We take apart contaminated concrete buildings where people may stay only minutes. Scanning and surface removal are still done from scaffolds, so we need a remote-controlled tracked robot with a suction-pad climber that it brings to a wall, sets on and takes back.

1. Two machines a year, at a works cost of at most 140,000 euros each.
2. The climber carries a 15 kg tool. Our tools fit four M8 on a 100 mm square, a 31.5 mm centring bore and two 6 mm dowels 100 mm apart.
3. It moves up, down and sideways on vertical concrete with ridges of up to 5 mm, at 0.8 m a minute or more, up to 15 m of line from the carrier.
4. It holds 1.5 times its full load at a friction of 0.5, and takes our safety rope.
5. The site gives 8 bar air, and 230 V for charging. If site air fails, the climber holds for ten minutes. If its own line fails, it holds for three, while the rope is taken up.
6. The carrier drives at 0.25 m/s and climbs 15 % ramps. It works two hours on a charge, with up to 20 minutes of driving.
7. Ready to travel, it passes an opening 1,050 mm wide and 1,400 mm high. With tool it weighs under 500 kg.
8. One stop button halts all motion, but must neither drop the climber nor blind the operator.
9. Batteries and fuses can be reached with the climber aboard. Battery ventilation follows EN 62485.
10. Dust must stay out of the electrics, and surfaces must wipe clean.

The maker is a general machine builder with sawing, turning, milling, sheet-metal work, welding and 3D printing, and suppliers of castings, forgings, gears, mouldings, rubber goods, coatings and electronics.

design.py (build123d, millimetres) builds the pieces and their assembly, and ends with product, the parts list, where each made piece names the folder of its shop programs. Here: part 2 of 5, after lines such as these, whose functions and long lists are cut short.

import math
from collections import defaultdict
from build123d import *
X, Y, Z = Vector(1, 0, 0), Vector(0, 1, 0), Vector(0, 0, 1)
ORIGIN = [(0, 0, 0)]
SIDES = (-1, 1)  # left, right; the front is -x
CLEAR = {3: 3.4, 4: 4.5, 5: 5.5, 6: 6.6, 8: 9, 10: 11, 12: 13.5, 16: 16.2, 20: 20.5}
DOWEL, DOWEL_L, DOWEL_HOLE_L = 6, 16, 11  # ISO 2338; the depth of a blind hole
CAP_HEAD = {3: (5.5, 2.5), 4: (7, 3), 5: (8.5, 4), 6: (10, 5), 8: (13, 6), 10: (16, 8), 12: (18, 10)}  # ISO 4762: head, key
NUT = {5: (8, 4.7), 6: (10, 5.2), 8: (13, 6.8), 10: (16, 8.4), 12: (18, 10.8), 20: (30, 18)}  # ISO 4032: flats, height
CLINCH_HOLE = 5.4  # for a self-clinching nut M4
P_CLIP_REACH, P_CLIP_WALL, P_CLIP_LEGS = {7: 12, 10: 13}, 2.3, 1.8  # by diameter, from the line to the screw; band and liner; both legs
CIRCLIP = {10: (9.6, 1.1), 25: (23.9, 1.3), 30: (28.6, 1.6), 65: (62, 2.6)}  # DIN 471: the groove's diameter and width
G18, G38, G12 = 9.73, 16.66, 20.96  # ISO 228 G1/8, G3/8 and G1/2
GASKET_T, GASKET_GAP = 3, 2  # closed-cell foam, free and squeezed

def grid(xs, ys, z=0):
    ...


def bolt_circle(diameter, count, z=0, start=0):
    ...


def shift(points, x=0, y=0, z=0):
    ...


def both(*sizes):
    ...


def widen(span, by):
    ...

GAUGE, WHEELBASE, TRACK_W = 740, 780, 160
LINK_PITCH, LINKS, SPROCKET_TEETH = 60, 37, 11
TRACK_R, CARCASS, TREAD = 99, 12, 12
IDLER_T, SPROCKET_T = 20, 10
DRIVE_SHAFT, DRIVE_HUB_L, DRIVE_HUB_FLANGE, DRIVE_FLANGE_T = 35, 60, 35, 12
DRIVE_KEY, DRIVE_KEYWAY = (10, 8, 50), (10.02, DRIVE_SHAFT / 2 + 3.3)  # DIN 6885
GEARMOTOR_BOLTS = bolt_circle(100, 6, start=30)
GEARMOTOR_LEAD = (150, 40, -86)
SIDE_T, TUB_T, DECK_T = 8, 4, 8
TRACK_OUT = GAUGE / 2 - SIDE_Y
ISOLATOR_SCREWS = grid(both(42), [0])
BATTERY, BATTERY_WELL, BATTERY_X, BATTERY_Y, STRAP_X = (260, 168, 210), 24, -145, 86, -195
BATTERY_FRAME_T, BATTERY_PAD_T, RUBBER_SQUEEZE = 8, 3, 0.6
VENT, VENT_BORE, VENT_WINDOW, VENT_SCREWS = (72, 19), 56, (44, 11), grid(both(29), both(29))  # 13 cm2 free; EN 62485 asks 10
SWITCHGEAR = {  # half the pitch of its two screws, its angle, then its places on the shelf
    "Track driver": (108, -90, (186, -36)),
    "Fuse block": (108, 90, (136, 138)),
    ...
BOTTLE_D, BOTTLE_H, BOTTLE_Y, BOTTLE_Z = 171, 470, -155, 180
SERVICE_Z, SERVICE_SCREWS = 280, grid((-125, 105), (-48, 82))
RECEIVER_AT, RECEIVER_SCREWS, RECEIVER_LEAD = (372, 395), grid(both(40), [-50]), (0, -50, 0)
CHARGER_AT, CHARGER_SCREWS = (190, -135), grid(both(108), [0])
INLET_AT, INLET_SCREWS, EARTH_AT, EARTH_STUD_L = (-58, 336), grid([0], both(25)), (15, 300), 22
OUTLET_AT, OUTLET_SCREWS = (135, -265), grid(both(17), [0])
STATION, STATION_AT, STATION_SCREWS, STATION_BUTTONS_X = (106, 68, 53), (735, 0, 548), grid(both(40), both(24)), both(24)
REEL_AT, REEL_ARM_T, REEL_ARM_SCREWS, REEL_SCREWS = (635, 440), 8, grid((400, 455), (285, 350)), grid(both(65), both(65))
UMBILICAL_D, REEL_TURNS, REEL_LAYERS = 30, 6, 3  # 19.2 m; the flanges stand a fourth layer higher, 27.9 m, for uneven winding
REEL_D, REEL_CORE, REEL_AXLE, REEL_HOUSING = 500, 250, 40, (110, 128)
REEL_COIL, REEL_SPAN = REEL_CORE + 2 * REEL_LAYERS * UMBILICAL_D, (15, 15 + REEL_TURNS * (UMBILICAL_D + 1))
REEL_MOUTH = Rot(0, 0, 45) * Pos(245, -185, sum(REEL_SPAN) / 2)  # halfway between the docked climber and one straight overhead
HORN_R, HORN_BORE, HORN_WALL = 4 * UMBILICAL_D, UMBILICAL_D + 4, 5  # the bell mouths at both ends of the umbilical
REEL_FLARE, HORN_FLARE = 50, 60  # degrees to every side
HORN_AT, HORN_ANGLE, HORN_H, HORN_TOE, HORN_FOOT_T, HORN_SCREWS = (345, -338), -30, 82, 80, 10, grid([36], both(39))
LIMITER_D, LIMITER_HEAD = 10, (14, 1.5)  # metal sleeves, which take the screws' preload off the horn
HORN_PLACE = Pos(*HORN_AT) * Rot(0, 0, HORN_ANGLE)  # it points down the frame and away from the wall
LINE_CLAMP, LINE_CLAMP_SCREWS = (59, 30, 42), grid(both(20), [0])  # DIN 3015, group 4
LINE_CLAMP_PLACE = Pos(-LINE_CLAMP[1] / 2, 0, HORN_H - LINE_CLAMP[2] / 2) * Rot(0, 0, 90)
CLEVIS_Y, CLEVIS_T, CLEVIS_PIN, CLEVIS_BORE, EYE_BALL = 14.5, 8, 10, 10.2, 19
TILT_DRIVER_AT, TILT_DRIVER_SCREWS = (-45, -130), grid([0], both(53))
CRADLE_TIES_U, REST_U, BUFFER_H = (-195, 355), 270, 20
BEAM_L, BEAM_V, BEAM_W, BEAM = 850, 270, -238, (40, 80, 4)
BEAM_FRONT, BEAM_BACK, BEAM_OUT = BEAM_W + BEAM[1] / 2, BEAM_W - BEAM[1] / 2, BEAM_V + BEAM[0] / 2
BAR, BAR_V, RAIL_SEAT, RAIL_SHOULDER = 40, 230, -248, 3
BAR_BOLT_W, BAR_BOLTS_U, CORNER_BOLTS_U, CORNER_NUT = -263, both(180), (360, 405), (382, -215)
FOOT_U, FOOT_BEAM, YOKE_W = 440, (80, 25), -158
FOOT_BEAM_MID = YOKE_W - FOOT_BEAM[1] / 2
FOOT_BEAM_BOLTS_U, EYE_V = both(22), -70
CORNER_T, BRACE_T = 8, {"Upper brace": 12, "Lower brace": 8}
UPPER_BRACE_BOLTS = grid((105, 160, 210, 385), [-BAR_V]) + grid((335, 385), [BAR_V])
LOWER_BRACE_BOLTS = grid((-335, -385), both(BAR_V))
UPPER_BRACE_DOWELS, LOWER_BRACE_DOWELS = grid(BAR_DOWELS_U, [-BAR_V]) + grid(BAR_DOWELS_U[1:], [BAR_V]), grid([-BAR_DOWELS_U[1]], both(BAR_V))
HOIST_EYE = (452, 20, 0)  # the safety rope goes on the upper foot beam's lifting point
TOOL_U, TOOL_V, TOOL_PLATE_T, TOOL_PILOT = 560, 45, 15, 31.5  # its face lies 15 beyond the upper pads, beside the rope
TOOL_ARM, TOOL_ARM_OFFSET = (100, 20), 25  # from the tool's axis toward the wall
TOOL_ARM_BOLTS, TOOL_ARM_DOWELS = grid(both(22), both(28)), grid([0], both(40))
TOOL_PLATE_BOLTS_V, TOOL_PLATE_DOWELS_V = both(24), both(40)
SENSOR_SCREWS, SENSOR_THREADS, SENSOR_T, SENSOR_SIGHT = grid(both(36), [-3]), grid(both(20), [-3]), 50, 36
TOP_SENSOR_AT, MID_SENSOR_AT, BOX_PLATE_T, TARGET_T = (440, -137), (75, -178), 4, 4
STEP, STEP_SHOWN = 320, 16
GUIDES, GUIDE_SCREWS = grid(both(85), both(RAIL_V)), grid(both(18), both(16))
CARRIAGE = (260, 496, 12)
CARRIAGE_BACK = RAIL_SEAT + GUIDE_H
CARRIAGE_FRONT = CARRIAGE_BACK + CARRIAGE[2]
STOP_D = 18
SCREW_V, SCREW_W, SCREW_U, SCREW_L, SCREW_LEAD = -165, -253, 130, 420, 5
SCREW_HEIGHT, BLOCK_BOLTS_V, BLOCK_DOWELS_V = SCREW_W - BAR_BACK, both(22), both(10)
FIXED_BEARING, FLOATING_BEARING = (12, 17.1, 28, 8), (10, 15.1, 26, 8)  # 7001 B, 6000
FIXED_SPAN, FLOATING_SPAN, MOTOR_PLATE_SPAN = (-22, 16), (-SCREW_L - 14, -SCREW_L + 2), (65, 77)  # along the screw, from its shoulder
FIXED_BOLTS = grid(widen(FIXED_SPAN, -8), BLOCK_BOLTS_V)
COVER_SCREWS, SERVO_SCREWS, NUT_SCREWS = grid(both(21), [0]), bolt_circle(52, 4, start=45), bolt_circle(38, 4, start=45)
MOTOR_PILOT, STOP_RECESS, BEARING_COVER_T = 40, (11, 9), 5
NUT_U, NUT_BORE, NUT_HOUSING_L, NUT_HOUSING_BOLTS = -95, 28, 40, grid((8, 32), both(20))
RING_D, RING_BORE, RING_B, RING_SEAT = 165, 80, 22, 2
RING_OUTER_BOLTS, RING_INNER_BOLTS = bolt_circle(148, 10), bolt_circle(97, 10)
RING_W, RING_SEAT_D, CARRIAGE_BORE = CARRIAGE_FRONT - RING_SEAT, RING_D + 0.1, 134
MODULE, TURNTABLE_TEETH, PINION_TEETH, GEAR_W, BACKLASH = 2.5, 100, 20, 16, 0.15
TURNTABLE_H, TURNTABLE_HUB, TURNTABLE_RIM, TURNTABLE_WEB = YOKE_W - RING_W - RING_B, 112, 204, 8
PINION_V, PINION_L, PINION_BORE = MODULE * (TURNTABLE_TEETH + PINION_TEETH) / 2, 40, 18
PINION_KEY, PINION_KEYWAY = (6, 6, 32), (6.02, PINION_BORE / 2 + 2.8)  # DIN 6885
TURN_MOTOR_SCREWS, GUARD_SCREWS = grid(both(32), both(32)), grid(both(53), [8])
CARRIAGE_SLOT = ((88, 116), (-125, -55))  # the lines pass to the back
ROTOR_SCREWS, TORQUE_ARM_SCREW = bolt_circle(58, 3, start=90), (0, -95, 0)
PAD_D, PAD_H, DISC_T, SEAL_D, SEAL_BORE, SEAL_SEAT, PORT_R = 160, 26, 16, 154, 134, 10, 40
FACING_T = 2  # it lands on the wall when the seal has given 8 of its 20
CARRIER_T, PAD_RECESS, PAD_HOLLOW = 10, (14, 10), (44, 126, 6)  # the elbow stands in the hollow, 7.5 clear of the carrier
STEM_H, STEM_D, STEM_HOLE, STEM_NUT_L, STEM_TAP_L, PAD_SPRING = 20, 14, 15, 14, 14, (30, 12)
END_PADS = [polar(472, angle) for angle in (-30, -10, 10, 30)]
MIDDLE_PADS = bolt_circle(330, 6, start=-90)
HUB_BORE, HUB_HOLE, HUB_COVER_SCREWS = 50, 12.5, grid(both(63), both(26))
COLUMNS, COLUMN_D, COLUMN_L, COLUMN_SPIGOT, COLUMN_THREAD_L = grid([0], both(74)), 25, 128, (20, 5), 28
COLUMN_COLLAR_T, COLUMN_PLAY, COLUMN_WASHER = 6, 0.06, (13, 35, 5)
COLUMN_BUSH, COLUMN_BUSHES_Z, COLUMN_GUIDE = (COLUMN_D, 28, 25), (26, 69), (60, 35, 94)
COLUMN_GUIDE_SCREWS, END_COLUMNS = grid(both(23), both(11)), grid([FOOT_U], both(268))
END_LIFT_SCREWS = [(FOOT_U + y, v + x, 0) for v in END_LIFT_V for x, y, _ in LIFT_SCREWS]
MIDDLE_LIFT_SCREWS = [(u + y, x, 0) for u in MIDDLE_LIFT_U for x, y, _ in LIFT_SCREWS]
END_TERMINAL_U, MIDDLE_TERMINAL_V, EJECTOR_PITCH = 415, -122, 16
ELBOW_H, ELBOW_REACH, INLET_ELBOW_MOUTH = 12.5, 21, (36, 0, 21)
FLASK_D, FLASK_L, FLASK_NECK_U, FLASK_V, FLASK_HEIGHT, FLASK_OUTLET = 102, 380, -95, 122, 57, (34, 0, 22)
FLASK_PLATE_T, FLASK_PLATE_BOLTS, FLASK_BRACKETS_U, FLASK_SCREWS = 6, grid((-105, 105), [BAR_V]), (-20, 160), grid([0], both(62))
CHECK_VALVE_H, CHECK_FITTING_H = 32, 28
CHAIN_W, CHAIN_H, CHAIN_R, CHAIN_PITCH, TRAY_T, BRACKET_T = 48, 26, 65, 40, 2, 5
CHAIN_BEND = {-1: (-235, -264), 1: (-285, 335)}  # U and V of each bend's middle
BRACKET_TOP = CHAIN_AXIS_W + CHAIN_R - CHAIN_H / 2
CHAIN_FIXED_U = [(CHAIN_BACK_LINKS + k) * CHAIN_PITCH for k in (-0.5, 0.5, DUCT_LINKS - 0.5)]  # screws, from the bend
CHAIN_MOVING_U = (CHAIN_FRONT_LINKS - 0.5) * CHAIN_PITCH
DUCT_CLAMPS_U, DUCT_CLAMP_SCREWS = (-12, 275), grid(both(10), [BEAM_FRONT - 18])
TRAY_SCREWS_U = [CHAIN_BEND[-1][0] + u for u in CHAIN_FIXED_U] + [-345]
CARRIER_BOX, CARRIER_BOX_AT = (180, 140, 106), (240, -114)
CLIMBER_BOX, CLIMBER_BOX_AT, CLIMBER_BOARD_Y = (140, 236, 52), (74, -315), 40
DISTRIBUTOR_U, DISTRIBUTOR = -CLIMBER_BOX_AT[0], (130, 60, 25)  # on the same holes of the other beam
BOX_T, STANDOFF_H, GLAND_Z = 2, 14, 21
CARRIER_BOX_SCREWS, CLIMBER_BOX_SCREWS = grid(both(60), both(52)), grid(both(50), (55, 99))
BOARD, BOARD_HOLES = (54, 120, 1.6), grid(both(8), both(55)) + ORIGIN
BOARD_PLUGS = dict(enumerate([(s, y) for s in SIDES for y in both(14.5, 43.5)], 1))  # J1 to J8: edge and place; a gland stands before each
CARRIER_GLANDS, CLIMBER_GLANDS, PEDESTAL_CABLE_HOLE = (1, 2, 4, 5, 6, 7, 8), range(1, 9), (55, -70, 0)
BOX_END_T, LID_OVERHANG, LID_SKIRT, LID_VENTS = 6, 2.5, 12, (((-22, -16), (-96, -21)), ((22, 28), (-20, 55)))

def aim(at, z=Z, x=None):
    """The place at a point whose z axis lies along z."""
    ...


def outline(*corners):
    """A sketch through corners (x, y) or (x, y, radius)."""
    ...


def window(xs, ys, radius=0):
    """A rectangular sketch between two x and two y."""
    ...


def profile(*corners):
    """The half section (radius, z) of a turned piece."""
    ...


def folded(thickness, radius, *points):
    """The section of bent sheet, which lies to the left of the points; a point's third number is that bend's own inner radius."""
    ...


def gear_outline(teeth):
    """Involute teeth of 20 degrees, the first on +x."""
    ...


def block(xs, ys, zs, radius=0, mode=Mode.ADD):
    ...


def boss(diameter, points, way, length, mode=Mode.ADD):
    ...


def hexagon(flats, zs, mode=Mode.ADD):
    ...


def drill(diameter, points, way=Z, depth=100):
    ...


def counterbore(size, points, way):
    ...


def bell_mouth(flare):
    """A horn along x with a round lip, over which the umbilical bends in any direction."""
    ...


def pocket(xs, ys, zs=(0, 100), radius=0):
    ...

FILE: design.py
def make_corner_plate():
    end = FOOT_U + FOOT_BEAM[0] / 2
    with BuildPart() as plate:
        extrude(
            outline(
                (335, BEAM_BACK, 4), (BEAM_L / 2, BEAM_BACK, 4), (BEAM_L / 2 + 5, -215, 20), (end, -190, 6), (end, -105, 6), (435, -105, 6),
                (380, -162, 60), (300, BEAM_FRONT, 4)
            ),
            CORNER_T
        )
        drill(
            CLEAR[8],
            grid(CORNER_BOLTS_U, [BAR_BOLT_W]) + [(*CORNER_NUT, 0)] + grid([FOOT_U + u for u in FOOT_BEAM_BOLTS_U], [FOOT_BEAM_MID])
        )
        drill(CLEAR[5], shift(SENSOR_THREADS, *TOP_SENSOR_AT))
    return plate.part


def make_anchor_plate():
    """The far lower corner plate, whose tail takes the umbilical's pull"""
    u, w = HORN_AT
    with BuildPart() as plate:
        add(make_corner_plate())
        block((u - 6, u + 78), (w - 68, BEAM_BACK + 8), (0, CORNER_T), 6)
        drill(6, [spot(HORN_PLACE, p) for p in HORN_SCREWS])
    return plate.part


def make_line_horn():
    """The hanging umbilical leaves the line clamp, which stands on its ledge, through this bell mouth"""
    (length, width, _), seat, (x, y, _) = LINE_CLAMP, LINE_CLAMP_PLACE.position.Z, HORN_SCREWS[1]
    with BuildSketch(Plane.XZ) as rib:
        with Locations((0, HORN_H - HORN_BORE / 2 - HORN_R)):
            Circle(HORN_R - HORN_WALL / 2)
        add(window((4, HORN_TOE), (0, HORN_H)), mode=Mode.INTERSECT)
    with BuildPart() as horn:
        block((x - 16, x + 16), both(y + 11), (0, HORN_FOOT_T), 10)
        extrude(rib.sketch, 10, both=True)
        block((-width, 12), both(length / 2), (seat - HORN_FOOT_T, seat), 4)
        block((0, 12), both(length / 2), (seat - HORN_FOOT_T, HORN_H), 4)
        drill(HORN_BORE + HORN_WALL, [(0, 0, HORN_H)], X, 20)
        with Locations((0, 0, HORN_H)):
            add(bell_mouth(HORN_FLARE))
        drill(LIMITER_D, HORN_SCREWS, Z, HORN_FOOT_T)
        drill(LIMITER_D, [spot(LINE_CLAMP_PLACE, p) for p in LINE_CLAMP_SCREWS], -Z)
    return horn.part


def block_holes(across, *spans):
    """Where the screw's blocks are bolted or dowelled to the braces."""
    return shift(grid([sum(span) / 2 for span in spans], across), SCREW_U, SCREW_V)


def make_upper_brace():
    edge, thick = BAR_V + BAR / 2 - 1, BRACE_T["Upper brace"]
    with BuildPart() as brace:
        extrude(
            outline(
                (92, -edge, 6), (405, -edge, 6), (475, -90, 20), (475, 190, 20), (440, edge, 6), (318, edge, 6), (318, 205, 6),
                (425, 175, 8), (215, -120, 15), (92, -120, 6)
            ),
            thick
        )
        extrude(outline((232, -205, 8), (378, -205, 8), (432, -80, 15), (432, 118, 6), (232, -162, 8)), thick, mode=Mode.SUBTRACT)
        drill(CLEAR[8], UPPER_BRACE_BOLTS)
        drill(CLEAR[8], shift(FIXED_BOLTS, SCREW_U, SCREW_V))
        drill(CLEAR[6], block_holes(BLOCK_BOLTS_V, MOTOR_PLATE_SPAN))
        drill(DOWEL, UPPER_BRACE_DOWELS + block_holes(BLOCK_DOWELS_V, FIXED_SPAN, MOTOR_PLATE_SPAN))
        drill(10, [HOIST_EYE])
    return brace.part


def make_lower_brace():
    edge = BAR_V + BAR / 2 - 1
    with BuildPart() as brace:
        extrude(
            outline(
                (-402, -edge, 6), (-316, -edge, 6), (-282, -205, 6), (-282, -125, 6), (-358, -60, 30), (-358, 160, 30), (-318, 205, 6),
                (-318, edge, 6), (-402, edge, 6)
            ),
            BRACE_T["Lower brace"]
        )
        drill(CLEAR[8], LOWER_BRACE_BOLTS)
        drill(CLEAR[6], block_holes(BLOCK_BOLTS_V, FLOATING_SPAN))
        drill(DOWEL, LOWER_BRACE_DOWELS + block_holes(BLOCK_DOWELS_V, FLOATING_SPAN))
    return brace.part


def make_tool_arm():
    """Its origin lies on the back of the upper foot beam"""
    (width, thick), end = TOOL_ARM, TOOL_U - TOOL_PLATE_T - FOOT_U
    with BuildPart() as arm:
        block((-35, end), both(width / 2), (-thick, 0))
        drill(CLEAR[8], TOOL_ARM_BOLTS, -Z)
        drill(DOWEL, TOOL_ARM_DOWELS, -Z)
        drill(8, grid([end], TOOL_PLATE_BOLTS_V, -thick / 2), -X, 24)
        drill(DOWEL, grid([end], TOOL_PLATE_DOWELS_V, -thick / 2), -X, DOWEL_HOLE_L)
    return arm.part


def make_tool_plate():
    """It stands square to the wall: a head that is bolted on by its side points past the pads at the wall."""
    with BuildPart() as plate:
        block(both(65), both(65), (0, TOOL_PLATE_T), 10)
        drill(8, grid(both(50), both(50)))  # tool face, z = 0: four M8 on a 100 square, two 6 mm dowels and a centring bore
        drill(TOOL_PILOT, ORIGIN)
        drill(DOWEL, grid([0], both(50)) + grid([TOOL_ARM_OFFSET], TOOL_PLATE_DOWELS_V))
        counterbore(8, grid([TOOL_ARM_OFFSET], TOOL_PLATE_BOLTS_V), Z)
    return plate.part


def make_flask_plate():
    """It reaches inward from the back of the far rail bar"""
    tip, edge = FLASK_V - 72, BAR_V + BAR / 2 - 1
    with BuildPart() as plate:
        block((FLASK_PLATE_BOLTS[0][0] - 15, FLASK_BRACKETS_U[1] + 18), (edge - BAR, edge), (0, FLASK_PLATE_T), 6)
        block(widen(FLASK_BRACKETS_U, 18), (tip, edge), (0, FLASK_PLATE_T), 6)
        pocket(widen(FLASK_BRACKETS_U, -18), (0, edge - BAR), radius=15)
        drill(CLEAR[8], FLASK_PLATE_BOLTS)
        drill(5, [p for u in FLASK_BRACKETS_U for p in shift(FLASK_SCREWS, u, FLASK_V)])
    return plate.part


def make_target_plate():
    with BuildPart() as plate:
        extrude(outline((-32, -20, 4), (30, -20, 4), (85, -4, 3), (80, 74, 3), (2, 72, 3), (2, 20, 4), (-32, 20, 4)), TARGET_T)
        drill(CLEAR[5], SENSOR_THREADS)
    return plate.part


def make_box_plate():
    u = CLIMBER_BOX_AT[0]
    with BuildPart() as plate:
        block((u - 60, u + 60), (BEAM_BACK, MID_SENSOR_AT[1] + 10), (0, BOX_PLATE_T), 6)
        drill(CLEAR[4], shift(CLIMBER_BOX_SCREWS, *CLIMBER_BOX_AT))
        drill(4, shift(SENSOR_SCREWS, *MID_SENSOR_AT))
    return plate.part


DISTRIBUTOR_SCREWS = [(-50, -22, 0), (50, 22, 0)]
DISTRIBUTOR_PORTS, DISTRIBUTOR_INLET = grid((-48, -22, 4), [0], DISTRIBUTOR[2]), (36, 0, DISTRIBUTOR[2])
DISTRIBUTOR_FLASK_PORT = (-9, -DISTRIBUTOR[1] / 2, 10)


def make_air_distributor():
    length, width, height = DISTRIBUTOR
    with BuildPart() as manifold:
        block(both(length / 2), both(width / 2), (0, height))
        drill(8.8, [(-length / 2, 0, 10)], X, length)
        for s in SIDES:
            drill(G18, [(s * length / 2, 0, 10)], -s * X, 10)
        drill(G18, DISTRIBUTOR_PORTS, -Z, 13)
        drill(G38, [DISTRIBUTOR_INLET], -Z, 12)
        drill(G18, [DISTRIBUTOR_FLASK_PORT], Y, 10)
        drill(6, [DISTRIBUTOR_FLASK_PORT], Y, width / 2)
        drill(CLEAR[4], DISTRIBUTOR_SCREWS)
    return manifold.part


def make_end_stop():
    height = CARRIAGE_FRONT - RAIL_SEAT
    with BuildPart() as stop:
        boss(STOP_D, ORIGIN, Z, height)
        drill(CLEAR[6], ORIGIN)
        drill(STOP_RECESS[0], [(0, 0, height)], -Z, STOP_RECESS[1])
    return stop.part


# ---------------------------------------------------------------- step and turn


def screw_block(span, top, thrust=False):
    """The body of a block that stands on a brace; the screw's axis is z."""
    block(both(30), (-SCREW_HEIGHT, top), span)
    drill(DOWEL, grid(BLOCK_DOWELS_V, [-SCREW_HEIGHT], sum(span) / 2), Y, DOWEL_HOLE_L)
    if thrust:
        drill(8, [(v, -SCREW_HEIGHT, u) for u, v, _ in FIXED_BOLTS], Y, 23)
    else:
        drill(6, grid(BLOCK_BOLTS_V, [-SCREW_HEIGHT], sum(span) / 2), Y, 12)


def make_fixed_block():
    with BuildPart() as housing:
        screw_block(FIXED_SPAN, 25, thrust=True)
        drill(FIXED_BEARING[2], ORIGIN)
        drill(22, ORIGIN, -Z)
        drill(4, shift(COVER_SCREWS, z=FIXED_SPAN[1]), -Z, 12)
    return housing.part


def make_bearing_cover():
    with BuildPart() as cover:
        block(both(28), both(20), (0, BEARING_COVER_T), 6)
        drill(23, ORIGIN)
        drill(CLEAR[4], COVER_SCREWS)
    return cover.part


def make_floating_block():
    with BuildPart() as housing:
        screw_block((0, FLOATING_SPAN[1] - FLOATING_SPAN[0]), 25)
        drill(FLOATING_BEARING[2], ORIGIN)
    return housing.part


def make_motor_plate():
    with BuildPart() as plate:
        screw_block((0, MOTOR_PLATE_SPAN[1] - MOTOR_PLATE_SPAN[0]), 30)
        drill(MOTOR_PILOT, ORIGIN)
        drill(CLEAR[5], SERVO_SCREWS)
    return plate.part


def make_nut_housing():
    top = CARRIAGE_BACK - SCREW_W
    with BuildPart() as housing:
        block(both(27), (-25, top), (0, NUT_HOUSING_L))
        drill(NUT_BORE, ORIGIN)
        drill(5, NUT_SCREWS, Z, 14)
        drill(6, [(v, top, u) for u, v, _ in NUT_HOUSING_BOLTS], -Y, 17)
    return housing.part


BRACKET_SCREWS = {s: grid((-38, -2), [s * 208]) for s in SIDES}


def make_carriage():
    length, width, thick = CARRIAGE
    with BuildPart() as plate:
        block(both(length / 2), both(width / 2), (0, thick), 8)
        drill(CARRIAGE_BORE, ORIGIN)
        drill(RING_SEAT_D, [(0, 0, thick)], -Z, RING_SEAT)
        drill(MOTOR_PILOT, [(0, PINION_V, 0)])
        for s in SIDES:
            pocket(*[[s * size for size in pair] for pair in CARRIAGE_SLOT], radius=10)
        drill(5, RING_OUTER_BOLTS + BRACKET_SCREWS[-1] + BRACKET_SCREWS[1] + shift(GUARD_SCREWS, y=PINION_V) + [TORQUE_ARM_SCREW])
        counterbore(5, [p for u, v, _ in GUIDES for p in shift(GUIDE_SCREWS, u, v, thick)], -Z)
        drill(CLEAR[6], shift(TURN_MOTOR_SCREWS, y=PINION_V) + shift(NUT_HOUSING_BOLTS, NUT_U, SCREW_V))
    return plate.part


def make_turntable():
    """Its teeth and the pinion's are coated with open-gear grease."""
    pilot, hub = RING_BORE / 2 - 0.02, TURNTABLE_HUB / 2
    with BuildPart() as gear:
        extrude(Pos(0, 0, TURNTABLE_H - GEAR_W) * gear_outline(TURNTABLE_TEETH), GEAR_W, dir=Z)
        drill(TURNTABLE_RIM, ORIGIN, Z, TURNTABLE_H - TURNTABLE_WEB)
        revolve(profile((0, -6), (pilot - 1, -6), (pilot, -5), (pilot, 0), (hub, 0), (hub, TURNTABLE_H), (0, TURNTABLE_H)), Axis.Z)
        drill(40, [(0, 0, -6)])
        drill(80, [(0, 0, TURNTABLE_H - GEAR_W)])
        drill(CLEAR[5], RING_INNER_BOLTS)
        drill(CLEAR[8], MIDDLE_LIFT_SCREWS)
        drill(COLUMN_SPIGOT[0], COLUMNS)
        drill(4, shift(ROTOR_SCREWS, z=-6), Z, 14)
    return gear.part


def make_guide_column(grinding=0):
    """Two in each foot bear the hanging climber's weight and the turn's torque, so that the lifts' cylinders only push"""
    r, spigot, low = (COLUMN_D - COLUMN_PLAY) / 2, COLUMN_SPIGOT[0] / 2 - 0.015, -COLUMN_SPIGOT[1]
    with BuildPart() as column:
        revolve(
            profile(
                (0, low), (spigot - 0.5, low), (spigot, low + 0.5), (spigot, 0), (20, 0), (20, COLUMN_COLLAR_T - 1), (19, COLUMN_COLLAR_T),
                (r + grinding, COLUMN_COLLAR_T), (r + grinding, COLUMN_L - 2 - grinding), (r - 2, COLUMN_L), (0, COLUMN_L)
            ),
            Axis.Z
        )
        drill(12, [(0, 0, low)], Z, COLUMN_THREAD_L)
    return column.part


def make_column_guide():
    """Its foot, z = 0, is faced in the set-up that bores it."""
    length, width, height = COLUMN_GUIDE
    with BuildPart() as guide:
        block(both(length / 2), both(width / 2), (0, height))
        drill(COLUMN_BUSH[1], ORIGIN)
        drill(6, COLUMN_GUIDE_SCREWS, Z, 20)
    return guide.part


def make_pinion():
    with BuildPart() as gear:
        extrude(Pos(0, 0, PINION_L - GEAR_W) * gear_outline(PINION_TEETH), GEAR_W, dir=Z)
        boss(36, ORIGIN, Z, PINION_L)
        drill(PINION_BORE, ORIGIN)
        pocket((0, PINION_KEYWAY[1]), both(PINION_KEYWAY[0] / 2))
        drill(6, [(0, 0, 12)], Y)
    return gear.part


def make_pinion_guard():
    """Its origin lies on the pinion's axis; it leaves under 10 to the turntable's teeth"""
    top, near = YOKE_W - CARRIAGE_FRONT + 2, -19
    with BuildPart() as guard:
        extrude(Plane.XZ.offset(-near) * folded(BOX_T, 2, (-62, 0), (-39, 0), (-39, top), (39, top), (39, 0), (62, 0)), 55, dir=Y)
        extrude(Plane.YZ * folded(BOX_T, 2, (near, top), (41, top), (41, 3)), 34, both=True)
        drill(CLEAR[5], GUARD_SCREWS)
    return guard.part


# ---------------------------------------------------------------- feet


def terminal_half(count):
    """Half the length of a terminal with that many ejectors."""
    return 34 + count * EJECTOR_PITCH / 2


def terminal_screws(count):
    return grid([14], both(terminal_half(count) - 10))


def ejector_row(count):
    return both(*[22 + k * EJECTOR_PITCH for k in range(count // 2)])


def column_holes(columns):
    drill(COLUMN_BUSH[1], columns)
    drill(CLEAR[6], [p for at in columns for p in shift(COLUMN_GUIDE_SCREWS, *at)])


def make_end_carrier():
    half = [(462, 35, 20), (489, 62, 20), (489, 105, 30), (474, 292, 8), (402, 292, 12), (376, 238, 22), (408, 185, 40)]
    with BuildPart() as plate:
        extrude(outline(*half, *[(u, -v, r) for u, v, r in half[::-1]]), CARRIER_T)
        drill(STEM_HOLE, END_PADS)
        drill(CLEAR[8], END_LIFT_SCREWS)
        column_holes(END_COLUMNS)
        drill(5, shift(terminal_screws(len(END_PADS)), END_TERMINAL_U))
    return plate.part


def make_middle_carrier():
    with BuildPart() as plate:
        boss(384, ORIGIN, Z, CARRIER_T)
        drill(HUB_BORE, ORIGIN)
        drill(HUB_HOLE, RING_INNER_BOLTS)
        column_holes(COLUMNS)
        drill(50, bolt_circle(290, 6)[:4])  # for lightness
        drill(STEM_HOLE, MIDDLE_PADS)
        drill(CLEAR[8], MIDDLE_LIFT_SCREWS)
        drill(5, HUB_COVER_SCREWS + [(y, MIDDLE_TERMINAL_V - x, 0) for x, y, _ in terminal_screws(len(MIDDLE_PADS))])
    return plate.part


def make_hub_cover():
    with BuildPart() as cover:
        boss(156, ORIGIN, Z, 3)
        drill(HUB_BORE, ORIGIN)
        drill(HUB_HOLE, RING_INNER_BOLTS)
        for _, v, _ in COLUMNS:
            pocket(both(30), [v + y for y in both(18)], radius=5)
        drill(CLEAR[5], HUB_COVER_SCREWS)
    return cover.part


def make_pad_disc():
    r = PAD_D / 2
    with BuildPart() as disc:
        revolve(profile((0, 0), (r - 2, 0), (r, 2), (r, DISC_T - 0.5), (r - 0.5, DISC_T), (0, DISC_T)), Axis.Z)
        revolve(Plane.XZ * window((SEAL_BORE / 2, SEAL_D / 2), (DISC_T - SEAL_SEAT, DISC_T)), Axis.Z, mode=Mode.SUBTRACT)
        revolve(Plane.XZ * window((PAD_HOLLOW[0] / 2, PAD_HOLLOW[1] / 2), (0, PAD_HOLLOW[2])), Axis.Z, mode=Mode.SUBTRACT)
        drill(CLEAR[8], ORIGIN)
        drill(PAD_RECESS[0], [(0, 0, DISC_T)], -Z, PAD_RECESS[1])
        drill(G18, [(PORT_R, 0, 0)])
    return disc.part


def make_pad_seal():
    with BuildPart() as seal:
        boss(SEAL_D, ORIGIN, Z, PAD_H - DISC_T + SEAL_SEAT)
        drill(SEAL_BORE, ORIGIN)
    return seal.part


def make_pad_facing():
    with BuildPart() as facing:
        boss(SEAL_BORE - 5, ORIGIN, Z, FACING_T)
        drill(17, ORIGIN)
        drill(11, [(PORT_R, 0, 0)])
        pocket((PORT_R, PAD_D), both(2))  # on the wall, it joins the port to the ring gap inside the seal
    return facing.part


def make_pad_stem():
    """The carrier's front is z = 0. The shank bears the shear and rocks 5 degrees in its hole; the nut bears the pull."""
    r, flange, seat, end = STEM_D / 2, PAD_SPRING[0] / 2, PAD_SPRING[1] - RUBBER_SQUEEZE, -CARRIER_T - STEM_NUT_L
    with BuildPart() as stem:
        revolve(
            profile(
                (0, end), (3, end), (4, end + 1), (4, -CARRIER_T), (r - 0.5, -CARRIER_T), (r, 0.5 - CARRIER_T), (r, seat), (flange, seat),
                (flange, STEM_H - 0.5), (flange - 0.5, STEM_H), (0, STEM_H)
            ),
            Axis.Z
        )
        drill(8, [(0, 0, STEM_H)], -Z, STEM_TAP_L)
    return stem.part


def make_pad_spring():
    return make_ring(STEM_HOLE, *PAD_SPRING)


# ---------------------------------------------------------------- chain ways and boxes


def make_left_tray():
    v = CHAIN_BEND[-1][1]
    wall = v + CHAIN_W / 2 + 2 + TRAY_T
    with BuildPart() as tray:
        extrude(Plane.YZ.offset(-358) * folded(TRAY_T, 2, (1 - BEAM_OUT, 0), (wall, 0), (wall, 50)), 668)
        drill(CLEAR[4], grid(TRAY_SCREWS_U, [v]))
    return tray.part


def make_right_tray():
    u, v = CHAIN_BEND[1]
    wall = v + CHAIN_W / 2 + 3 + TRAY_T
    with BuildPart() as tray:
        extrude(Plane.YZ.offset(-385) * folded(TRAY_T, 2, (BEAM_V - 18, 0), (wall, 0), (wall, 20)), 645)
        pocket((-400, -292), (0, BEAM_OUT + CORNER_T + 4), radius=4)  # clears the corner plate
        drill(CLEAR[4], grid([-x for x in TRAY_SCREWS_U[:3]], [-CHAIN_BEND[-1][1]]))
        drill(CLINCH_HOLE, grid([u + x for x in CHAIN_FIXED_U], [v]))
    return tray.part


def make_duct_clamp():
    """Its origin lies on the near beam's outer front edge."""
    top = TRAY_T + CHAIN_H
    with BuildPart() as clamp:
        extrude(Plane.YZ * folded(TRAY_T, 2, (0, -28), (0, top), (CHAIN_W, top)), 20, both=True)
        drill(CLEAR[4], [(u, 0, w - BEAM_FRONT) for u, w, _ in DUCT_CLAMP_SCREWS], -Y)
    return clamp.part


def chain_end(side):
    """Where a chain's moving end is screwed, from the middle of the carriage."""
    return CHAIN_BEND[side][0] + CHAIN_MOVING_U - STEP_SHOWN, CHAIN_BEND[side][1]


def make_left_bracket():
    top, (u, v) = BRACKET_TOP - CARRIAGE_FRONT - BRACKET_T, chain_end(-1)
    with BuildPart() as bracket:
        extrude(Plane.YZ.offset(u - 20) * folded(BRACKET_T, 6, (v - 24, top), (-233, top), (-233, 0), (-196, 0)), 30 - u)
        pocket((u - 40, -50), (-240, -190), (-1, 60))  # clears the guide's screws
        drill(4, [(u, v, top)])
        drill(CLEAR[5], BRACKET_SCREWS[-1], Z, BRACKET_T)
    return bracket.part


def make_right_bracket():
    top, (u, v) = BRACKET_TOP - CARRIAGE_FRONT - BRACKET_T, chain_end(1)
    with BuildPart() as bracket:
        extrude(
            Plane.YZ.offset(u - 20) * folded(
                BRACKET_T, 6, (196, 0), (240, 0), (240, 50), (v - 30, 50), (v - 30, top), (v + 36, top), (v + 36, top + 30)
            ),
            30 - u
        )
        pocket((u - 40, -50), (190, 270), (-1, 60))  # clears the guide's screws
        pocket((-55, 20), (290, 400), (80, 200))  # the hose passes
        drill(4, [(u, v, top)])
        drill(CLEAR[5], BRACKET_SCREWS[1], Z, BRACKET_T)
    return bracket.part


def box_base(size, screws, board_y, glands):
    """A floor with its two gland walls; an end is welded into each open side."""
    length, width, height = size
    with BuildPart() as base:
        extrude(Plane.XZ * folded(BOX_T, 2, (-length / 2, height), (-length / 2, 0), (length / 2, 0), (length / 2, height)), width / 2, both=True)
        drill(CLEAR[4], screws)
        drill(4.2, shift(BOARD_HOLES, y=board_y))
        for s, y in map(BOARD_PLUGS.get, glands):
            drill(CLEAR[16], [(s * length / 2, board_y + y, GLAND_Z)], -s * X, BOX_T)
    return base.part


def lid_screws(size):
    return grid([0, *both(size[0] / 2 - 14)], both((size[1] - BOX_END_T) / 2))

def box_end(size):
    half, height = size[0] / 2 - BOX_T, size[2]
    with BuildPart() as end:
        extrude(outline((-half, height), (-half, BOX_T, 2), (half, BOX_T, 2), (half, height)), BOX_END_T)
        drill(3, [(x, height, BOX_END_T / 2) for x, y, _ in lid_screws(size) if y > 0], -Y, 9)
    return end.part


def box_gasket(size):
    length, width, _ = size
    with BuildPart() as gasket:
        block(both(length / 2 + 0.5), both(width / 2 + LID_OVERHANG), (0, GASKET_T), 2)
        pocket(both(length / 2 - 8), both(width / 2 - 9), radius=4)
        drill(CLEAR[3], lid_screws(size))
    return gasket.part


def box_lid(size):
    """Its underside is z = 0; its skirts stiffen it over the gland walls."""
    half = size[0] / 2 + LID_OVERHANG
    with BuildPart() as lid:
        extrude(Plane.XZ * folded(BOX_T, 2, (-half, -LID_SKIRT), (-half, 0), (half, 0), (half, -LID_SKIRT)), size[1] / 2 + LID_OVERHANG, both=True)
        drill(CLEAR[3], lid_screws(size))
    return lid.part


def make_carrier_box():
    return box_base(CARRIER_BOX, CARRIER_BOX_SCREWS, 0, CARRIER_GLANDS)


def make_carrier_box_end():
    return box_end(CARRIER_BOX)


def make_carrier_gasket():
    return box_gasket(CARRIER_BOX)


def make_carrier_lid():
    return box_lid(CARRIER_BOX)


def make_climber_box():
    return box_base(CLIMBER_BOX, CLIMBER_BOX_SCREWS, CLIMBER_BOARD_Y, CLIMBER_GLANDS)


def make_climber_box_end():
    return box_end(CLIMBER_BOX)


def make_climber_gasket():
    return box_gasket(CLIMBER_BOX)


def make_climber_lid():
    with BuildPart() as lid:
        add(box_lid(CLIMBER_BOX))
        for xs, ys in LID_VENTS:  # a membrane closes each from inside
            pocket(xs, ys, radius=2.5)
    return lid.part


def make_controller_board():
    with BuildPart() as board:
        block(both(BOARD[0] / 2), both(BOARD[1] / 2), (0, BOARD[2]))
        drill(3.2, BOARD_HOLES)
    return board.part


# ---------------------------------------------------------------- standard parts


def make_screw(size, length):
    head, key = CAP_HEAD[size]
    r = size / 2
    with BuildPart() as screw:
        revolve(
            profile(
                (0, -length), (r - 0.5, -length), (r, 0.5 - length), (r, 0), (head / 2, 0), (head / 2, 0.9 * size), (0.45 * head, size),
                (0, size)
            ),
            Axis.Z
        )
        hexagon(key, (0.45 * size, size), Mode.SUBTRACT)
    return screw.part


def make_button_screw():
    with BuildPart() as screw:
        revolve(profile((0, -20), (2, -20), (2.5, -19.5), (2.5, 0), (4.75, 0), (4.75, 0.4), (3.3, 2.75, 2.4), (0, 2.75)), Axis.Z)
        hexagon(3, (1, 2.75), Mode.SUBTRACT)
    return screw.part


def make_nut(size):
    with BuildPart() as nut:
        hexagon(NUT[size][0], (0, NUT[size][1]))
        drill(size, ORIGIN)
    return nut.part


def make_locking_nut(size):
    flats, height = NUT[size]
    with BuildPart() as nut:
        add(make_nut(size))
        revolve(
            profile((size / 2, height), (0.47 * flats, height), (0.4 * flats, height + 0.3 * size), (size / 2, height + 0.3 * size)), Axis.Z
        )
    return nut.part


def make_clinch_nut():
    with BuildPart() as nut:
        boss(7.9, ORIGIN, Z, 2)
        boss(CLINCH_HOLE, ORIGIN, -Z, 0.9)
        drill(4, [(0, 0, -2)])
    return nut.part


def make_p_clip(line):
    """Its screw is the origin, and the line runs along y; band and rubber liner are drawn as one"""
    r, reach = line / 2 + P_CLIP_WALL, P_CLIP_REACH[line]
    with BuildPart() as clip:
        extrude(
            Plane.XZ * outline(
                (-6, 0), (reach + r, 0, r - 0.5), (reach + r, 2 * r, r - 0.5), (reach - r, 2 * r, r - 0.5), (reach - r, P_CLIP_LEGS),
                (-6, P_CLIP_LEGS)
            ),
            6, both=True
        )
        drill(line, [(reach, -6, r)], Y)
        drill(5.3, ORIGIN)
    return clip.part


def make_line_clamp():
    """The line runs along y; the two halves are drawn as one"""
    length, width, height = LINE_CLAMP
    with BuildPart() as clamp:
        block(both(length / 2), both(width / 2), (0, height), 4)
        drill(UMBILICAL_D, [(0, -width, height / 2)], Y)
        drill(CLEAR[6], LINE_CLAMP_SCREWS)
    return clamp.part


def make_limiter():
    head, thick = LIMITER_HEAD
    with BuildPart() as limiter:
        boss(LIMITER_D, ORIGIN, -Z, HORN_FOOT_T)
        boss(head, ORIGIN, Z, thick)
        drill(CLEAR[6], [(0, 0, thick)], -Z)
    return limiter.part


def make_ring(bore, outside, width):
    """A bearing's ring, a bush, a sleeve or a washer."""
    with BuildPart() as ring:
        boss(outside, ORIGIN, Z, width)
        drill(bore, ORIGIN)
    return ring.part


def make_inner_ring(bore, shoulder, outside, width):
    with BuildPart() as ring:  # the balls are drawn as one ridge
        add(make_ring(bore, shoulder, width))
        chamfer(ring.edges().filter_by(GeomType.CIRCLE).sort_by(SortBy.RADIUS)[:2], 1 if bore > 20 else 0.3)
        revolve(Plane.XZ * window((bore / 2, shoulder / 2 + 1), (0.3 * width, 0.7 * width)), Axis.Z)
    return ring.part


def make_outer_ring(bore, shoulder, outside, width):
    with BuildPart() as ring:
        add(make_ring(shoulder + 0.1, outside, width))
        revolve(Plane.XZ * window((bore / 2, shoulder / 2 + 1.03), (0.3 * width - 0.02, 0.7 * width + 0.02)), Axis.Z, mode=Mode.SUBTRACT)
    return ring.part


def make_stud(size, length):
    with BuildPart() as rod:
        boss(size, ORIGIN, -Z, length)
        chamfer(rod.edges().filter_by(GeomType.CIRCLE), 0.6)
    return rod.part


def make_dowel():
    with BuildPart() as pin:
        boss(DOWEL, ORIGIN, Z, DOWEL_L)
        chamfer(pin.edges().filter_by(GeomType.CIRCLE), 0.6)
    return pin.part


def make_circlip(shaft):
    groove, thickness = CIRCLIP[shaft][0], CIRCLIP[shaft][1] - 0.1
    r, wide = groove / 2, 1 + groove / 12
    with BuildPart() as clip:
        boss(groove + 2 * wide, ORIGIN, Z, thickness)
        block(both(2 * wide), (-r - 1.5 * wide, 0), (0, thickness), 1)
        drill(groove, ORIGIN)
        pocket(both(0.6 * wide), (-groove, 0))
        drill(0.6 * wide, grid(both(1.3 * wide), [-r - 0.7 * wide]))
    return clip.part


def make_key(width, height, length):
    """DIN 6885 A; it lies along z and rises along x."""
    with BuildPart() as key:
        with BuildSketch(Plane.YZ):
            SlotOverall(length, width, rotation=90)
        extrude(amount=height)
    return key.part


def make_eye_bolt():
    with BuildPart() as bolt:
        revolve(profile((0, -17), (4.1, -17), (5, -16), (5, 0), (12.5, 0), (12.5, 3.6), (2.8, 8), (0, 8)), Axis.Z)
        with Locations(aim((0, 0, 23), Y)):
            Torus(17.5, 5)
    return bolt.part


def make_lifting_point():
    """Its ring turns about the screw and tips to either side; all are drawn as one"""
    with BuildPart() as point:
        revolve(profile((0, -20), (4.1, -20), (5, -19), (5, 0), (12, 0), (12, 17), (11, 18), (0, 18)), Axis.Z)
        with Locations(aim((0, 0, 26), Y)):
            Torus(20, 4.5)
    return point.part


def make_buffer_stud():
    with BuildPart() as plate:
        revolve(profile((0, -20), (3.4, -20), (4, -19.4), (4, 0), (15, 0), (15, 2), (0, 2)), Axis.Z)
    return plate.part


def make_rest_buffer():
    with BuildPart() as rubber:
        revolve(profile((0, 2), (15, 2), (14, BUFFER_H, 3), (0, BUFFER_H)), Axis.Z)
    return rubber.part


def make_elbow(tube):
    with BuildPart() as elbow:
        boss(G18, ORIGIN, -Z, 6)
        hexagon(13, (0, 4))
        boss(11, ORIGIN, Z, ELBOW_H)
        boss(tube + 6, [(-6.5, 0, ELBOW_H)], X, ELBOW_REACH + 4)
        boss(tube + 4, [(0, 0, ELBOW_H)], X, ELBOW_REACH)
        drill(tube - 2.4, [(0, 0, -6)], Z, ELBOW_H + 6)
        drill(tube - 2, [(-3.2, 0, ELBOW_H)], X)
    return elbow.part


def make_inlet_elbow():
    reach, _, height = INLET_ELBOW_MOUTH
    with BuildPart() as elbow:
        boss(G38, ORIGIN, -Z, 6)
        hexagon(24, (0, 6))
        boss(21, ORIGIN, Z, height)
        boss(26, [(-12, 0, height)], X, reach + 9)
        boss(22, [(0, 0, height)], X, reach)
        drill(9, [(0, 0, -6)], Z, height + 6)
        drill(9.5, [(-6.5, 0, height)], X)
    return elbow.part


def make_check_valve():
    """Its poppet is left out"""
    with BuildPart() as valve:
        boss(G38, ORIGIN, -Z, 6)
        hexagon(22, (0, CHECK_VALVE_H))
        drill(9, [(0, 0, -6)])
        drill(G38, [(0, 0, CHECK_VALVE_H)], -Z, 9)
    return valve.part


def make_check_fitting():
    """Its poppet is left out"""
    with BuildPart() as fitting:
        boss(G18, ORIGIN, -Z, 6)
        hexagon(14, (0, 18))
        boss(13, ORIGIN, Z, CHECK_FITTING_H)
        drill(5.6, [(0, 0, -6)])
    return fitting.part


def make_blanking_plug():
    with BuildPart() as plug:
        boss(G18, ORIGIN, -Z, 6)
        boss(14, ORIGIN, Z, 3)
        hexagon(5, (-2, 3), Mode.SUBTRACT)
    return plug.part


def make_gland(cable):
    with BuildPart() as gland:
        revolve(profile((0, -8), (8, -8), (8, 7), (10, 7), (10, 18), (7, 23), (0, 23)), Axis.Z)
        hexagon(19, (0, 5))
        drill(cable, [(0, 0, -8)])
    return gland.part


def make_gland_nut():
    with BuildPart() as nut:
        hexagon(20, (0, 4))
        drill(16, ORIGIN)
    return nut.part


def make_breather():
    with BuildPart() as vent:
        revolve(profile((0, -8), (8, -8), (8, 6), (10, 6), (10, 10, 2), (0, 10)), Axis.Z)
        hexagon(19, (0, 4))
        drill(9, [(0, 0, -8)], Z, 14)
        drill(1.6, [(-10, 0, 5)], X)
    return vent.part


def make_battery_vent():
    """A hood with a window in each side; the gauze in them is left out"""
    (side, height), (wide, high) = VENT, VENT_WINDOW
    with BuildPart() as vent:
        block(both(side / 2), both(side / 2), (0, height), 6)
        drill(VENT_BORE, ORIGIN, Z, height - 3)
        for spans in ((both(side), both(wide / 2)), (both(wide / 2), both(side))):
            pocket(*spans, (height - 3 - high, height - 3))
        drill(CLEAR[5], VENT_SCREWS)
    return vent.part


def make_vent_membrane():
    with BuildPart() as patch:
        block(both(9), both(44), (0, 0.3), 4)
    return patch.part


def make_tie_mount():
    with BuildPart() as mount:
        block(both(9.5), both(9.5), (0, 1.5), 2)
        block(both(5), both(4), (1.5, 5))
        pocket(both(2.6), both(5), (1.5, 3.5))
    return mount.part


# ---------------------------------------------------------------- bought units of the carrier


def track_place(run):
    """The place on the track's inner face, so far along its cords from under the sprocket; x points outward."""
    arc = SPROCKET_TEETH * LINK_PITCH / 2
    lap, run = divmod(run, arc + WHEELBASE)
    return Rot(0, 0, 180 * lap) * Pos(WHEELBASE / 2 - max(run - arc, 0), 0, 0) * Rot(0, 0, 180 * min(run / arc, 1) - 90) * Pos(TRACK_R, 0, 0)


def make_track():
    links = lambda phase: [track_place((k + phase) * LINK_PITCH) for k in range(LINKS)]
    half, top = TRACK_W / 2, CARCASS + TREAD
    with BuildPart() as tread:
        extrude(outline((CARCASS - 3, -19), (top - 0.7, -13), (top, -2), (top, 2), (top - 0.7, 13), (CARCASS - 3, 19)), 36)
    with BuildPart() as horn:
        extrude(outline((3, -15), (-22, -6), (-22, 6), (3, 15)), 9, both=True)
    with BuildPart() as track:
        with BuildSketch():
            SlotCenterToCenter(WHEELBASE, 2 * (TRACK_R + CARCASS))
            SlotCenterToCenter(WHEELBASE, 2 * TRACK_R, mode=Mode.SUBTRACT)
        extrude(amount=half, both=True)
        with Locations(
            *[Pos(0, 0, z) * place for z, phase in ((-half, 0.25), (-40, 0.75), (4, 0.25), (half - 36, 0.75)) for place in links(phase)]
        ):
            add(tread.part)
        with Locations(*[Pos(0, 0, z) * place for z in both(21) for place in links(0.5)]):
            add(horn.part)
        with Locations(*links(0)):
            Box(2 * top + 4, 30, 20, mode=Mode.SUBTRACT)  # windows for the sprocket's teeth
    return track.part


def make_track_gearmotor():
    """Planetary stages along z, then the bevel box, and the motor with its brake and encoder along x"""
    x, y, z = GEARMOTOR_LEAD
    with BuildPart() as unit:
        revolve(
            profile(
                (0, -100), (57, -100), (57, -20), (60, -20), (60, 0), (40, 0), (40, 50), (37, 53), (21.1, 53), (21.1, 12), (26, 12),
                (26, -2), (0, -2)
            ),
            Axis.Z
        )
        block(both(55), both(55), (-210, -100), 12)
        boss(108, [(55, 0, -155)], X, 135)
        boss(96, [(190, 0, -155)], X, 32)
        boss(58, [(222, 0, -155)], X, 16)
        block((x - 30, x + 30), both(y - 10), (z - 20, z + 14), 5)
        boss(18, [(x + d, -y, z) for d in both(14)], Y, 2 * y)
        drill(8, GEARMOTOR_BOLTS, -Z, 16)
    return unit.part


DRIVE_HUB_OUT = TRACK_OUT - SPROCKET_T / 2 - DRIVE_HUB_FLANGE


def make_track_gearmotor_shaft():
    r, seat = DRIVE_SHAFT / 2 - 0.01, SIDE_T + DRIVE_HUB_OUT
    end = seat + DRIVE_HUB_L - 2
    with BuildPart() as shaft:
        revolve(
            profile((0, -1.9), (25.9, -1.9), (25.9, 11.9), (21.05, 11.9), (21.05, seat), (r, seat), (r, end - 1), (r - 1, end), (0, end)),
            Axis.Z
        )
        with Locations((DRIVE_SHAFT / 2 - 5, 0, seat + 29)):
            add(make_key(*DRIVE_KEY), mode=Mode.SUBTRACT)
        drill(12, [(0, 0, end)], -Z, 28)
    return shaft.part


BATTERY_POLES = grid([108], both(60), BATTERY[2] - BATTERY_WELL + 4)


def make_battery():
    """Its studs end 10 below the lid, which so meets the chassis first."""
    length, width, height = BATTERY
    with BuildPart() as battery:
        block(both(length / 2 - 2), both(width / 2 - 2), (0, height - 32), 6)
        block(both(length / 2), both(width / 2), (height - 32, height), 8)
        for x, y, _ in BATTERY_POLES:
            pocket((x - 22, x + 30), (y - 22 - 8 * (y < 0), y + 22 + 8 * (y > 0)), (height - BATTERY_WELL, height), 5)
        for x in both(length / 2):
            pocket((x - 25, x + 25), both(48), (height - 64, height - 32), 5)  # a grip for four fingers
        boss(18, BATTERY_POLES, -Z, 4)
        boss(6, BATTERY_POLES, Z, 10)
    return battery.part


def shelf_flange(name, width):
    half = SWITCHGEAR[name][0]
    block(both(width / 2), both(half + 8), (0, 5), 4)
    drill(CLEAR[5], grid([0], both(half)))


def make_track_driver():
    with BuildPart() as driver:
        shelf_flange("Track driver", 120)
        block(both(58), both(98), (5, 40), 4)
        for x in range(-24, 25, 12):
            block((x - 1.5, x + 1.5), both(94), (40, 58))
        for x in both(45):
            block((x - 10, x + 10), both(85), (40, 55))
    return driver.part


def make_fuse_block():
    with BuildPart() as fuses:
        shelf_flange("Fuse block", 80)
        block(both(38), both(98), (5, 35), 4)
        for y in (-75, -45, -15, 15, 45):
            block(both(15), (y - 8, y + 8), (35, 46), 2)
    return fuses.part


def make_battery_fuses():
    with BuildPart() as fuses:
        shelf_flange("Battery fuses", 54)
        block(both(27), both(40), (5, 45), 2)
        for xs in ((-27, 8), (9.5, 27)):
            block(xs, both(22), (45, 72), 2)
    return fuses.part


def make_contactor():
    with BuildPart() as contactor:
        shelf_flange("Contactor", 30)
        boss(60, ORIGIN, Z, 62)
        boss(6, grid(both(16), [0], 62), Z, 12)
    return contactor.part


def make_safety_relay():
    with BuildPart() as relay:
        shelf_flange("Safety relay", 55)
        block(both(22.5), both(50), (5, 80))
        block(both(22.5), both(26), (80, 112))
    return relay.part


def make_isolator():
    with BuildPart() as switch:
        block(both(50), both(34), (0, 4), 12)
        revolve(profile((0, -36), (26, -36), (26, 4), (33, 4), (33, 22), (30, 22), (30, 24), (32, 24), (32, 66, 6), (0, 66)), Axis.Z)
        block(both(6), both(28), (66, 74), 4)
        boss(6, grid(both(14), [0], -36), -Z, 12)
        drill(CLEAR[4], ISOLATOR_SCREWS)
    return switch.part


SERVICE_AXIS, SERVICE_KNOB = 45, (32, 38, 55)
SERVICE_BOWLS = [(-35, -32, SERVICE_AXIS), (178, 5, SERVICE_AXIS)]
SERVICE_INLETS, SERVICE_OUTLET, MANIFOLD_OUTLET = grid([-150], both(16), SERVICE_AXIS), (212, 45, SERVICE_AXIS), (230, 87, SERVICE_AXIS)
SITE_SENSOR_PORT, REEL_AIR_PORT = (-121, 72, 50), (104, 70, 48)  # before the site's check valve; behind the regulator


def make_service_unit():
    """From -x: check valves, shut-off valve, filter, regulator, soft-start valve and fine filter."""
    with BuildPart() as unit:
        block((-138, 118), (-58, 92), (0, 4), 6)
        for xs, ys, top in (
            ((-145, -72), (-30, 32), 78), ((-68, -2), (-32, 32), 82), ((2, 64), (-40, 38), 84), ((68, 138), (-42, 26), 80),
            ((144, 212), (5, 108), 80)
        ):
            block(xs, ys, (12, top), 8)
        block((-140, 130), (-20, 20), (4, 66))
        block((120, 150), (8, 24), (25, 66))
        block((-142, -100), (32, 72), (28, 72), 5)
        block((84, 124), (26, 70), (30, 66), 5)
        boss(30, [(178, 108, SERVICE_AXIS)], Y, 55)
        boss(42, [(32, 0, 84)], Z, 14)
        boss(20, SERVICE_INLETS, X, 6)
        boss(10, [SERVICE_KNOB], Y, 20)
        drill(28, SERVICE_BOWLS, Y, 10)
        drill(G12, [SERVICE_OUTLET], -X, 12)
        drill(G18, [SITE_SENSOR_PORT], -Y, 8)
        drill(CLEAR[6], SERVICE_SCREWS)
    return unit.part


def make_regulator_knob():
    with BuildPart() as knob:
        revolve(profile((0, 0), (24, 0), (22, 54, 5), (0, 54)), Axis.Z)
        drill(6, bolt_circle(49, 12, 14))
        drill(10, ORIGIN, Z, 22)
    return knob.part


def make_filter_bowl():
    with BuildPart() as bowl:
        revolve(profile((0, -9), (14, -9), (14, 0), (20, 0), (20, 22), (14, 26), (14, 100, 8), (5, 100), (5, 112), (0, 112)), Axis.Z)
    return bowl.part


def make_outlet_manifold():
    with BuildPart() as manifold:
        block((212, 244), (-45, 75), (30, 60), 3)
        boss(18, grid([244], range(-30, 61, 30), SERVICE_AXIS), X, 18)
        boss(20, [MANIFOLD_OUTLET], -Y, 12)
        boss(G12, [SERVICE_OUTLET], -X, 11)
    return manifold.part


def make_air_bottle():
    r = BOTTLE_D / 2
    with BuildPart() as bottle:
        revolve(
            profile(
                (0, 0), (r, 0, 20), (r, BOTTLE_H - 18, 64), (20, BOTTLE_H - 12), (20, BOTTLE_H), (12.5, BOTTLE_H), (12.5, BOTTLE_H - 18),
                (r - 5, BOTTLE_H - 24, 60), (r - 5, 8, 16), (0, 8)
            ),
            Axis.Z
        )
    return bottle.part


def make_bottle_valve():
    with BuildPart() as valve:
        boss(25, ORIGIN, -Z, 16)  # M25 x 2
        hexagon(32, (0, 36))
        boss(20, [(-48, 0, 16)], X, 96)
        boss(8, [(-63, 0, 16)], X, 126)
        drill(22.9, [(0, 0, 36)], -Z, 10)  # G5/8
    return valve.part


def make_valve_knob():
    with BuildPart() as knob:
        revolve(profile((0, 0), (15, 0), (19, 8), (19, 32, 5), (0, 32)), Axis.Z)
        drill(8, bolt_circle(42, 8, 8))
        drill(8, ORIGIN, Z, 17)
    return knob.part


GAUGE_PORTS, REGULATOR_OUTLET, BOTTLE_SENSOR_PORT = grid(both(27), [0], 36), (-52, 0, 18), (0, 22, 24)


def make_bottle_regulator():
    with BuildPart() as regulator:
        boss(22.9, ORIGIN, -Z, 9)
        boss(30, ORIGIN, Z, 12)
        boss(44, [(0, -22, 24)], Y, 44)
        boss(16, [REGULATOR_OUTLET], X, 100)
        boss(26, [(0, -22, 24)], -Y, 16)
        boss(14, GAUGE_PORTS, -Z, 16)
        drill(G18, GAUGE_PORTS, -Z, 8)
        drill(G18, [BOTTLE_SENSOR_PORT], -Y, 8)
    return regulator.part


def make_gauge():
    with BuildPart() as gauge:
        boss(G18, ORIGIN, -Z, 7)
        block(both(6), both(6), (0, 10))
        boss(50, [(0, -14, 32)], Y, 26)
        drill(44, [(0, -14, 32)], Y, 2)
        block(both(1), (-13, -12), (28, 50))
    return gauge.part


PRESSURE_SENSOR_L = 42


def make_pressure_sensor():
    with BuildPart() as sensor:
        boss(G18, ORIGIN, -Z, 7)
        hexagon(19, (0, 7))
        revolve(profile((0, 0), (9, 0), (9, 32, 2), (6, 32), (6, PRESSURE_SENSOR_L), (0, PRESSURE_SENSOR_L)), Axis.Z)
    return sensor.part


def make_receiver():
    with BuildPart() as case:
        block(both(57), both(70), (0, 66), 5)
        for z in (14, 26, 38, 50):
            for x in both(57):
                pocket((x - 3, x + 3), both(70), (z, z + 4))
        boss(16, grid(both(25), [-70], 34), -Y, 6)
        drill(6, RECEIVER_SCREWS, Z, 12)
    return case.part


def make_receiver_front():
    with BuildPart() as front:
        block(both(53), both(66), (0, 5), 4)
        pocket(both(42), both(56), (3, 5), 3)
    return front.part


def make_charger():
    with BuildPart() as charger:
        block(both(116), both(45), (0, 4), 5)
        block(both(100), both(62), (4, 96), 10)
        for x in range(-80, 81, 20):
            block((x - 2, x + 2), both(55), (96, 106))
        boss(18, [(30, -62, 62)], -Y, 12)
        boss(18, [(100, 35, 70)], X, 12)
        drill(CLEAR[5], CHARGER_SCREWS)
    return charger.part


def make_mains_inlet():
    with BuildPart() as inlet:
        block(both(10), both(31), (0, 4), 5)
        block(both(20), both(19), (0, 26), 4)
        revolve(profile((0, 26), (13, 26), (13, 28), (15.5, 28), (15.5, 36, 2), (0, 36)), Axis.Z)
        block((-21, -12), both(4), (31, 34), 2)  # the cap's tab
        drill(CLEAR[5], INLET_SCREWS)
    return inlet.part


def make_umbilical_outlet():
    with BuildPart() as outlet:
        block(both(25), (-66, 10), (0, 38), 5)
        drill(CLEAR[5], OUTLET_SCREWS)
    return outlet.part


def make_tilt_driver():
    with BuildPart() as driver:
        block(both(45), both(60), (0, 4), 5)
        block(both(60), both(44), (4, 68), 6)
        for y in range(-36, 37, 12):
            block(both(54), (y - 1.5, y + 1.5), (68, 84))
        drill(CLEAR[5], TILT_DRIVER_SCREWS)
    return driver.part


def make_stop_button():
    with BuildPart() as button:
        revolve(profile((0, -16), (11, -16), (11, 0), (14.75, 0), (14.75, 11), (10, 11), (10, 20), (20, 20), (20, 36, 8), (0, 39)), Axis.Z)
    return button.part


def make_reset_button():
    with BuildPart() as button:
        revolve(profile((0, -16), (11, -16), (11, 0), (14.75, 0), (14.75, 11, 2), (11.5, 11), (11.5, 10), (0, 10)), Axis.Z)
    return button.part


def make_stop_station():
    length, width, height = STATION
    with BuildPart() as station:
        block(both(length / 2), both(width / 2), (0, height), 7)
        boss(18, [(-length / 2, 0, 18)], -X, 16)
        drill(22, grid(STATION_BUTTONS_X, [0], height), -Z, 16)  # IEC 60947-5-1 D22
        drill(7, grid(both(46), both(27), height), -Z, 3)  # the lid's screws
        drill(4, STATION_SCREWS, Z, 9)
    return station.part


def make_reel_stand():
    """The slip ring and the air swivel lie below z = 0; the line leaves the coil's underside through a bell mouth."""
    (housing, depth), (low, high) = REEL_HOUSING, widen(REEL_SPAN, 3.1)
    tip = [tuple(spot(REEL_MOUTH, corner))[:2] for corner in ((-40, -30), (0, -30), (0, 30))]
    with BuildPart() as stand:
        extrude(outline((-78, -78, 10), (78, -78, 10), *tip, (78, 78, 10), (-78, 78, 10)), 9)
        revolve(
            profile(
                (0, -depth - 28), (18, -depth - 28), (18, -depth), (housing / 2, -depth, 8), (housing / 2, 0), (28, 0), (28, low),
                (REEL_AXLE / 2, low), (REEL_AXLE / 2, high), (28, high), (28, high + 6), (0, high + 6)
            ),
            Axis.Z
        )
        with Locations(REEL_MOUTH):
            add(bell_mouth(REEL_FLARE))
        with Locations(REEL_MOUTH * Pos(0, 0, 30)):
            Box(40, 60, REEL_MOUTH.position.Z + 30, align=(Align.MAX, Align.CENTER, Align.MAX))
        boss(UMBILICAL_D, [REEL_MOUTH.position], heading(REEL_MOUTH, -X), 110)
        drill(8, REEL_SCREWS)
    return stand.part


def make_reel_drum():
    core, rim, (low, high) = REEL_CORE / 2, REEL_D / 2, REEL_SPAN
    with BuildPart() as drum:
        revolve(profile((0, low - 3), (rim, low - 3), (rim, low), (core, low), (core, high), (rim, high), (rim, high + 3), (0, high + 3)), Axis.Z)
        drill(REEL_AXLE + 0.1, ORIGIN, Z, 2 * high)
    return drum.part


def make_reel_coil():
    """The turns of hose and cable are drawn as one ring"""
    with BuildPart() as coil:
        revolve(Plane.XZ * window((REEL_CORE / 2, REEL_COIL / 2), REEL_SPAN), Axis.Z)
    return coil.part


def ball_seat():
    """The hollow of a spherical eye, whose pin lies along y."""
    with BuildPart() as hollow:
        Sphere(EYE_BALL / 2 + 0.03, rotation=(90, 0, 0))
        boss(EYE_BALL - 4, [(0, -20, 0)], Y, 40)
    return hollow.part


def make_actuator_ball():
    half = CLEVIS_Y - 0.3
    with BuildPart() as ball:
        Sphere(EYE_BALL / 2)
        boss(13, [(0, 0, -half)], Z, 2 * half)
        drill(CLEVIS_PIN, [(0, 0, -half)])
    return ball.part
